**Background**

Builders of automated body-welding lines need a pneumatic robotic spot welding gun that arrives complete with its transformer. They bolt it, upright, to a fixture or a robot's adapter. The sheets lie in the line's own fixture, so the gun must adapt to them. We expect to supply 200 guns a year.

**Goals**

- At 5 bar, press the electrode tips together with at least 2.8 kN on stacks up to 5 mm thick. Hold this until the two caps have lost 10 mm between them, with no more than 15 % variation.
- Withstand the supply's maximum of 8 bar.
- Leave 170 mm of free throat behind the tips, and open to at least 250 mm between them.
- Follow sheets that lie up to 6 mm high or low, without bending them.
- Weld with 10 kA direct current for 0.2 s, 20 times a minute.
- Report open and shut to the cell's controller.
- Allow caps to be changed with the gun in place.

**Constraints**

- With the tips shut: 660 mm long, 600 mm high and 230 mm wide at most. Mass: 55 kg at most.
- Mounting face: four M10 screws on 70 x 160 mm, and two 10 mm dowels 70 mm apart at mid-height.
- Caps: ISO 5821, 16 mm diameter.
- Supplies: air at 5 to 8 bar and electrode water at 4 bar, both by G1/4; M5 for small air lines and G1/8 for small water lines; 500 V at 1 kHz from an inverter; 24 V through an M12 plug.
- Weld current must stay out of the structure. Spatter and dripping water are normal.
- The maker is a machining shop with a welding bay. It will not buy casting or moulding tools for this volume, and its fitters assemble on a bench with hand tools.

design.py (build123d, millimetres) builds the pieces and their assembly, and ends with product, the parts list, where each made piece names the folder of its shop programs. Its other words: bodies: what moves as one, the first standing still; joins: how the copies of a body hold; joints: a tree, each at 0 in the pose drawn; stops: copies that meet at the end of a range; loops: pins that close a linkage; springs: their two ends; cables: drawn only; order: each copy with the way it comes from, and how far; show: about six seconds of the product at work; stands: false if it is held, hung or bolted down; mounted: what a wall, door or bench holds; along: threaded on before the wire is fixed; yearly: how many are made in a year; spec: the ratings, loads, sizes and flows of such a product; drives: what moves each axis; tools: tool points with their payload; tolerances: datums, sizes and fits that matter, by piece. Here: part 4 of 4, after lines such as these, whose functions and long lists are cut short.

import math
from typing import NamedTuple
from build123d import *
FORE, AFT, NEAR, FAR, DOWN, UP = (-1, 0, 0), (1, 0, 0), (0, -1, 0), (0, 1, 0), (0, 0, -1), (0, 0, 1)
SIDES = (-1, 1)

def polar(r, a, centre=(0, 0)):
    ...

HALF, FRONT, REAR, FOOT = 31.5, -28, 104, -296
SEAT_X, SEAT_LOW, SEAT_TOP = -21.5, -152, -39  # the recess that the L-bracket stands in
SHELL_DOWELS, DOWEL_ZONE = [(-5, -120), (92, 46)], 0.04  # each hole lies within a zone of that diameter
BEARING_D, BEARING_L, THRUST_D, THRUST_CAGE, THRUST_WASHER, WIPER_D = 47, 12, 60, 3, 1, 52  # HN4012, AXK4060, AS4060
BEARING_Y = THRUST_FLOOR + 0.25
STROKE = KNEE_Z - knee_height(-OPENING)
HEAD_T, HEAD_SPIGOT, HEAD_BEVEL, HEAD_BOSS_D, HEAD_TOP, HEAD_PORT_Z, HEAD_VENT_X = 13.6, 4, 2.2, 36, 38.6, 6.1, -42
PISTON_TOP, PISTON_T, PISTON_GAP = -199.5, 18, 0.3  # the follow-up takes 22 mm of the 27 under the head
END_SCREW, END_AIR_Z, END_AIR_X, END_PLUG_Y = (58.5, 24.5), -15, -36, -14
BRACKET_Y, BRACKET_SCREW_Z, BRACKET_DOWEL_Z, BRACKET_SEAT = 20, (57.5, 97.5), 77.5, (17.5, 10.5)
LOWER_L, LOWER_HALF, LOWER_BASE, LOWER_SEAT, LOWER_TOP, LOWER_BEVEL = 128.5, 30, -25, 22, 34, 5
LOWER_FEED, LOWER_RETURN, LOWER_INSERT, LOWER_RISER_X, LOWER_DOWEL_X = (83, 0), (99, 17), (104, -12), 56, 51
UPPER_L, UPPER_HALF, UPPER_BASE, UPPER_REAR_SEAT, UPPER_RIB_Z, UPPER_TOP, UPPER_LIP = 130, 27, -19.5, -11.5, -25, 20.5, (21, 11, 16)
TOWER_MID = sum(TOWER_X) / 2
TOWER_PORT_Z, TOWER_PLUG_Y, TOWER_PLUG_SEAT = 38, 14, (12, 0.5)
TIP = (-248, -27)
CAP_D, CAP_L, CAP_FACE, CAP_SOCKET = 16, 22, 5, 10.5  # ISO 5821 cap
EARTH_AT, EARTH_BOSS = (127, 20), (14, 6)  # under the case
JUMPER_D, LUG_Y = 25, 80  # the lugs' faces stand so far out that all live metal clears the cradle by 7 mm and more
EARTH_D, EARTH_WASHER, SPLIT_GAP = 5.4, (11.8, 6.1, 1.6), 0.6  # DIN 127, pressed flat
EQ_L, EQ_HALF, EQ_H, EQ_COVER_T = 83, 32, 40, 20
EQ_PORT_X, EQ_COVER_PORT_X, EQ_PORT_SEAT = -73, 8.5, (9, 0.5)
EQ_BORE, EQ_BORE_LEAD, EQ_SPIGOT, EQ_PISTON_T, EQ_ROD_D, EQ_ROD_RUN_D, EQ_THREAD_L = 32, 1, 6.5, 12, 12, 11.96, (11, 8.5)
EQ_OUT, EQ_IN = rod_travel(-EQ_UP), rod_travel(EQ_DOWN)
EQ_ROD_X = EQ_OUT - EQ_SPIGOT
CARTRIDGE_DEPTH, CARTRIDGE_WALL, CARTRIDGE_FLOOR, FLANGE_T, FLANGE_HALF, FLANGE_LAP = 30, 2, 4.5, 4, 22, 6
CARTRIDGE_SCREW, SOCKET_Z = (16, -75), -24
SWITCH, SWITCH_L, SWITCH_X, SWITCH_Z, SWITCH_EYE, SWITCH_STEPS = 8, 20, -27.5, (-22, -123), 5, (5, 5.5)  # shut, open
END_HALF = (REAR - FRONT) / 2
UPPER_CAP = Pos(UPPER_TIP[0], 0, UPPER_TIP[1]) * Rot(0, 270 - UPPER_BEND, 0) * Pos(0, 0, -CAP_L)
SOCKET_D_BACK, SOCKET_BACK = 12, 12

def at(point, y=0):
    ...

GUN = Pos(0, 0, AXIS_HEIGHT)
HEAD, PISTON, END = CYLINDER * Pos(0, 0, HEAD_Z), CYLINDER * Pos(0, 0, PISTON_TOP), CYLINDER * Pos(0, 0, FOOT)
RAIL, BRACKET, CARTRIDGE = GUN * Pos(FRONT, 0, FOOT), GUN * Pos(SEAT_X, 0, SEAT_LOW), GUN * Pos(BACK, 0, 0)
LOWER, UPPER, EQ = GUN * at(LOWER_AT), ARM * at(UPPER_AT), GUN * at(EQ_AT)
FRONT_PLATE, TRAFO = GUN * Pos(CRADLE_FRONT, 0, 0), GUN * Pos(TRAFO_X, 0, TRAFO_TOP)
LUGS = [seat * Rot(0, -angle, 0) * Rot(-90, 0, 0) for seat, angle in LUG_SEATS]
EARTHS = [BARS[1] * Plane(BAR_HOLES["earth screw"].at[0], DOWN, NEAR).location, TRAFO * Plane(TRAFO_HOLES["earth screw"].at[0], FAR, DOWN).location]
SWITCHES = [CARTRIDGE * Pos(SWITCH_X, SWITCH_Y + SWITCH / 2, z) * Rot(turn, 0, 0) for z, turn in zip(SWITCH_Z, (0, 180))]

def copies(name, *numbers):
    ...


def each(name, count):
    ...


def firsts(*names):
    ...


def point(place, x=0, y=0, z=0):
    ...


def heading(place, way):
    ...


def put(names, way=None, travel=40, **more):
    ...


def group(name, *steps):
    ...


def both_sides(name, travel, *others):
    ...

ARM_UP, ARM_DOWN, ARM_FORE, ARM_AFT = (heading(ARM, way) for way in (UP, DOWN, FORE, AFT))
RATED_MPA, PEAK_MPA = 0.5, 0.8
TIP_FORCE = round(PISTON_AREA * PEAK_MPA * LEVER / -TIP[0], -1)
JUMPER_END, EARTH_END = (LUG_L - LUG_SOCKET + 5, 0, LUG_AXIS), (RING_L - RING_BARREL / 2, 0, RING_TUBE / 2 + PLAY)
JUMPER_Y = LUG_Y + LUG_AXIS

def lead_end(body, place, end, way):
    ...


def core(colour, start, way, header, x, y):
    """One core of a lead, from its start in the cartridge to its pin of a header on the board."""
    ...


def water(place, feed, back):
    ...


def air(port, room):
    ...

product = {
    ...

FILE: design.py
    "tools": [{"on": "Electrode cap-2", "at": point(UPPER * UPPER_CAP, z=CAP_L), "payload_kg": 0}],  # the sheets lie in the fixture
    # Supplies and what they feed:
    #   500 V 1 kHz from the inverter in its cabinet, which holds fuse and earth leakage relay -> Primary plug -> winding -> rectifier -> poles, 9 V DC.
    #   A weld takes 10 kA (180 A primary) for 0.2 s. Twenty a minute are 2.6 kA rms: 0.5 kW in each jumper, which 2 l/min through its G1/8 ports carry off.
    #   Front pole -> bar -> jumper -> upper stud, holder, shank and cap -> sheets -> lower cap, shank, holder and spacers -> jumper -> bar -> Rear pole.
    #   The plug's earth pin bonds the case, the case's screws the cradle, and a 16 mm2 lead from the case the rear bar, and so the welding circuit (IEC 62135-1).
    #   The thermal switch leaves by the Primary plug and inhibits the inverter.
    #   24 V DC, 30 mA, from the cell's controller -> Sensor plug -> board J1 -> shut switch (J2) and open switch (J3); their PNP outputs light the lamps and return by J1.
    #   Air, 5 to 8 bar, from the cell's valves: closing port G1/4 -> under the piston; opening port G1/4 -> air rail -> cylinder head; M5 port -> equaliser's rod side.
    #   Exhaust throttles at the valves hold the piston to 75 mm/s, so that it lands softly on the buffer. The equaliser's other M5 port only breathes.
    #   The cell's stop button blocks the inverter and dumps the air. Hoses belong to the cell.
    "cables": [  # jumpers and earth lead
        {"d": JUMPER_D, "finish": "black rubber", "through": [lead_end("cradle", LUGS[0], JUMPER_END, 1), ["cradle", point(GUN, 130, JUMPER_Y, -175), FORE], lead_end("arm", LUGS[2], JUMPER_END, -1)]},
        {"d": JUMPER_D, "finish": "black rubber", "through": [lead_end("cradle", LUGS[1], JUMPER_END, 1), ["cradle", point(GUN, 150, JUMPER_Y, -212), FORE], lead_end("gun", LUGS[3], JUMPER_END, -1)]},
        {"d": EARTH_D, "finish": "#8fb22b plastic", "through": [lead_end("cradle", EARTHS[0], EARTH_END, 1), ["cradle", point(TRAFO, EARTH_AT[0], LUG_Y, -255), DOWN], lead_end("cradle", EARTHS[1], EARTH_END, -1)]},
        *[core(colour, point(place, 1.2 * k, 0, SWITCH_EYE - SWITCH_L), heading(place, DOWN), header, 0, -k) for place, header in zip(SWITCHES, ("J2", "J3")) for k, colour in enumerate(("brown", "black", "blue"), -1)],
        *[core(colour, point(CARTRIDGE, FLANGE_T - SOCKET_BACK, y, SOCKET_Z + z), FORE, "J1", k - 1.5, 0)
          for k, colour in enumerate(("brown", "white", "blue", "black")) for y, z in [polar(2.5, 45 + 90 * k)]],
    ],
    "order": [
        put("Front plate-1"), *both_sides("Cheek", 30), put("Rear plate-1", AFT, 30),
        put("Pivot bush-1", FAR, 20), put("Pivot bush-2", NEAR, 20),
        put(firsts("Transformer case", "Transformer resin", "Transformer core", "Transformer winding", "Transformer rectifier", "Front pole", "Rear pole", "Primary plug"), UP, 280),
        put(each("Transformer screw", 4), FORE, 30),
        *[group(f"roller {k}", put(f"Roller-{k}"), put(f"Roller bearing needles-{k}", (NEAR, FAR)[k % 2 == 0], 20)) for k in (1, 2, 3, 4)],
        *[group(f"cross pin {k}", put(f"Cross pin-{k}"), put(f"Roller circlip-{2 * k}", FAR, 10), put(f"Roller shim-{2 * k}", NEAR, 60), put(f"@roller {2 * k}", NEAR, 60)) for k in (1, 2)],
        group("push link", put("Push link-1"), put("Toggle bush-1", FAR, 25)),
        group("fork", put("Fork-1"), put("Switch flag-1", AFT, 15), put(each("Flag screw", 2), AFT, 15)),
        group("head", put("Cylinder head-1"), put("Rod seal-1", UP), put("Rod guide-1", UP), put("Liner gasket-1", DOWN, 15)),
        group("piston", put("Piston-1"), put("Piston seal-1", UP, 15), put("Guide band-1", in_place="wound"), put("Rod O-ring-1", UP, 15)),
        group("drive", put("Link-1"), put(each("Link needles", 2), FAR, 25), put("Crank shaft-1", DOWN, 60), put("Crank pin-1", FAR, 35),
              *[step for k, clevis in ((1, "@push link"), (2, "@fork")) for step in (
                  put(clevis, DOWN, 45), put(f"@cross pin {k}", FAR, 60), put(f"@roller {2 * k - 1}", NEAR, 20), put(f"Roller shim-{2 * k - 1}", NEAR, 10), put(f"Roller circlip-{2 * k - 1}", NEAR, 10))],
              put("Piston rod-1", DOWN, 25), put("@head", DOWN, 90)),
        group("near shell", put("Near shell-1"), put(["Shaft bearing cup-1", "Shaft bearing needles-1"], NEAR, 25), put("Shaft wiper-1", NEAR, 10), put(each("Shell dowel", 2), FAR, 25)),
        group("far shell", put("Far shell-1"), put(["Shaft bearing cup-2", "Shaft bearing needles-2"], FAR, 25), put("Shaft wiper-2", FAR, 10)),
        group("end plate", put("End plate-1"), put(each("End plate dowel", 4), UP, 15), put("Buffer-1", UP, 20), put(each("Buffer screw", 2), UP, 25), put("Liner gasket-2", UP, 20), put("Sealing ring-1", FORE, 10), put("Port plug-1", FORE, 25)),
        *[group(f"transfer tube {k}", put(f"Transfer tube-{k}"), put(f"Transfer O-ring-{2 * k - 1}", FORE, 10), put(f"Transfer O-ring-{2 * k}", AFT, 10)) for k in (1, 2)],
        group("air rail", put("Air rail-1"), put("Gallery plug-1", UP, 15), put("Gallery plug-2", DOWN, 15), put(each("Tapping plug", 4), FORE, 15), put("Rail cover-1", FORE, 15), put(each("Rail cover screw", 2), FORE, 20)),
        group("cartridge", put("Cartridge-1"), put("Sensor board-1", NEAR, 25), put(each("Board screw", 2), NEAR, 25), put(each("Inductive switch", 2), NEAR, 25), put(each("Switch screw", 2), NEAR, 25),
              put(["Sensor plug-1", *each("Light pipe", 3)], AFT, 20)),
        group("equaliser cover", put("Equaliser cover-1"), put("Equaliser rod seal-1", AFT, 20), put("Equaliser guide-1", AFT, 20), put("Cover O-ring-1", FORE, 15)),
        group("equaliser link", put("Equaliser link-1"), put(each("Equaliser link bush", 2), NEAR, 20)),
        group("equaliser piston", put("Equaliser piston-1"), put("Equaliser piston seal-1", FORE, 15), put("Equaliser rod-1", AFT, 15), put("@equaliser cover", AFT, 75),
              put("Clevis-1", AFT, 15), put("@equaliser link", AFT, 30), put("Clevis pin-1", NEAR, 30)),  # piston and clevis are tightened against each other
        group("equaliser", put("Equaliser block-1"), put("Equaliser spring-1", AFT, 85), put("@equaliser piston", AFT, 40), put(each("Equaliser cover screw", 4), AFT, 35)),
        group("lower holder", put("Lower holder-1"), put("Water plug-1", AFT, 15), put("Water plug-2", UP, 15), put("Thread insert-1", NEAR, 25), put(copies("Thread insert", 2, 3), FAR, 25), put("Tube ferrule-1", FORE, 75), put("Shank O-ring-1", FORE, 35),
              put("Lower shank-1", FORE, 50), put("Shank clamp-1", UP, 30), put(each("Lower clamp screw", 2), DOWN, 50), put("Lower water tube-1", in_place="threaded"), put("Electrode cap-1", UP, 20)),
        group("upper holder", put("Upper holder-1"), put("Water plug-3", ARM_AFT, 15), put("Water plug-4", ARM_DOWN, 15), put(["Water plug-5", "Thread insert-4"], FAR, 25), put(each("Tower plug", 2), ARM_UP, 15),
              put("Pick-up screw-1", ARM_AFT, 15), put("Tube ferrule-2", ARM_FORE, 75), put("Shank O-ring-2", ARM_FORE, 35), put("Upper shank-1", ARM_FORE, 50), put("Shank clamp-2", ARM_DOWN, 30),
              put(each("Upper clamp screw", 2), ARM_UP, 40), put("Upper water tube-1", in_place="threaded"), put("Electrode cap-2", heading(UPPER * UPPER_CAP, UP), 20),
              put(copies("Insulating dowel", 2, 3), ARM_UP, 20), put("Upper insulator-1", ARM_UP, 40)),
        group("arm", put("@upper holder"), put(firsts("Near arm plate", "Far arm plate"), ARM_UP, 60), put(copies("Insulating sleeve", 5, 6, 7, 8), ARM_DOWN, 50), put(copies("Holder washer", 5, 6, 7, 8), ARM_DOWN, 20), put([*each("Upper front screw", 2), *each("Upper rear screw", 2)], ARM_DOWN, 80),
              put(copies("Sleeve lid", 5, 6, 7, 8), ARM_DOWN, 10), put("Lug carrier-1", FAR, 30), put("Carrier washer-1", FAR, 25), put("Carrier screw-1", FAR, 50), put("Current stud-1", FAR, 60)),
        group("gun", put("@near shell"), put("Thrust washer-1", FAR, 25), put("Thrust bearing cage-1", FAR, 25), put("@drive", FAR, 70),  # the near shell lies on its outside
              put("Thrust bearing cage-2", FAR, 45), put("Thrust washer-2", FAR, 45), put(firsts("Support plate", "Stop plate"), FAR, 60), put("@far shell", FAR, 60), put(each("Shell screw", 5), FAR, 50),
              put("Liner-1", DOWN, 140), put("@piston", DOWN, 110), put("Piston screw-1", DOWN, 120),  # the liner holds the piston square while its screw is tightened
              put(each("Support plate screw", 2), AFT, 35), put("Rear cover-1", AFT, 30), put(each("Cover screw", 2), AFT, 20), put("@cartridge", AFT, 45), put("Cartridge screw-1", AFT, 20),
              put("@end plate", DOWN, 25), put(each("End plate screw", 4), DOWN, 50), put("@transfer tube 1", FORE, 25), put("@transfer tube 2", FORE, 25), put("@air rail", FORE, 25), put(each("Rail screw", 4), FORE, 50),
              put("@equaliser", DOWN, 20), put(each("Equaliser screw", 4), DOWN, 55), put(each("Bracket dowel", 2), FORE, 25), put("Bracket-1", FORE, 45), put(each("Bracket screw", 4), FORE, 60),
              put("Insulating dowel-1", UP, 20), put("Lower insulator-1", UP, 20), put("@lower holder", UP, 20), put(each("Insulating sleeve", 4), UP, 55), put(each("Holder washer", 4), UP, 20), put(each("Lower holder screw", 4), UP, 85),
              put(each("Sleeve lid", 4), UP, 10), put(each("Lug spacer", 2), FAR, 15), put("Cable lug-4", FAR, 15), put(copies("Lug washer", 7, 8), FAR, 15), put(each("Spacer screw", 2), FAR, 50),
              put("@arm", ARM_UP, 120), put(each("Hub cap", 2), ARM_DOWN, 30), put(each("Hub screw", 4), ARM_DOWN, 45)),
        put("@gun", FORE, 260), put(each("Pivot shim", 2), FORE, 50), *both_sides("Pivot sleeve", 30), *both_sides("Pivot screw", 50), put("Leg pin-1", NEAR, 55), put("Link stop screw-1", NEAR, 55),
        *[group(f"pole bar {k}", put(f"Pole bar-{k}"), put(copies("Pole screw", 2 * k - 1, 2 * k), NEAR, 45), put(f"Cable lug-{k}", FAR, 35), put(copies("Lug washer", 2 * k - 1, 2 * k), FAR, 20),
                put(copies("Pole nut", 2 * k - 1, 2 * k), FAR, 20), *[put(f"Earth {name}-1", NEAR, 15) for name in ("terminal", "washer", "screw") if k == 2]) for k in (1, 2)],
        put("@pole bar 1", UP, 30), put("@pole bar 2", UP, 30), put(each("Bar screw", 8), UP, 25), *[put(f"Earth {name}-2", DOWN, 15) for name in ("terminal", "washer", "screw")],
        put("Cable lug-3", FAR, 15), put(copies("Lug washer", 5, 6), FAR, 15), put(firsts("Stud screw", "Lug screw"), FAR, 90),
    ],
    "show": [{"move": {"equaliser rod": lift * EQ_IN, "piston": opening * STROKE}, "seconds": seconds}
             for lift, opening, seconds in ((1, 0.1, 0.5), (1, 1, 1.3), (1, 0.1, 1.3), (0, 0, 0.5), (0, 0, 0.4), (1, 0.35, 0.8), (-0.7, 0, 0.8), (-0.7, 0, 0.4), (0, 0, 0.3))],
    "tolerances": {name: {"datums": [[FRONT + 2, 0, FOOT + 50], [0, side * (BEARING_Y + BEARING_L / 2), 0], [SEAT_X, side * BRACKET_Y, SEAT_LOW + 20]],  # parting face, bearing seat, bracket's seat
                          "features": [{"at": [x, side * 5, z], "position": DOWEL_ZONE} for x, z in SHELL_DOWELS]} for name, side in zip(("Near shell", "Far shell"), SIDES)},
    "stands": False,
    "mounted": ["Rear plate-1"],
    "spec": {
        "grams": 44000,
        "loads": [{"in": "Liner-1", "bar": 10 * PEAK_MPA}, {"in": "Equaliser block-1", "bar": 10 * PEAK_MPA},
                  *[{"on": cap, "newtons": TIP_FORCE, "way": way, "at": point(GUN * at(TIP))} for cap, way in zip(each("Electrode cap", 2), (DOWN, UP))]],
        "mates": [["End plate-1", "G1/4"], ["Lower holder-1", "G1/4"], ["Upper holder-1", "G1/4"], ["Rear plate-1", "M10"]],
        "flows": [  # an air way's "out" is the room that it fills and empties
            water(LOWER, (LOWER_FEED[0], 3 - LOWER_HALF, LOWER_FEED[1]), (LOWER_RETURN[0], 3 - LOWER_HALF, LOWER_RETURN[1])),
            water(UPPER, (TOWER_MID, UPPER_HALF - 3, TOWER_PORT_Z), (TOWER_MID, 3 - UPPER_HALF, TOWER_PORT_Z)),
            air(point(END, END_AIR_X, HALF - 3, END_AIR_Z), point(PISTON, END_AIR_X, 0, -PISTON_T - 10)),
            air(point(END, END_HALF - 3, 0, END_AIR_Z), point(PISTON, HEAD_VENT_X, 0, 10)),
            air(point(EQ, EQ_COVER_PORT_X, 3 - EQ_HALF), point(EQ, EQ_ROD_X / 2 - EQ_SPIGOT / 2, 0, EQ_ROD_D)),
        ],
    },
}
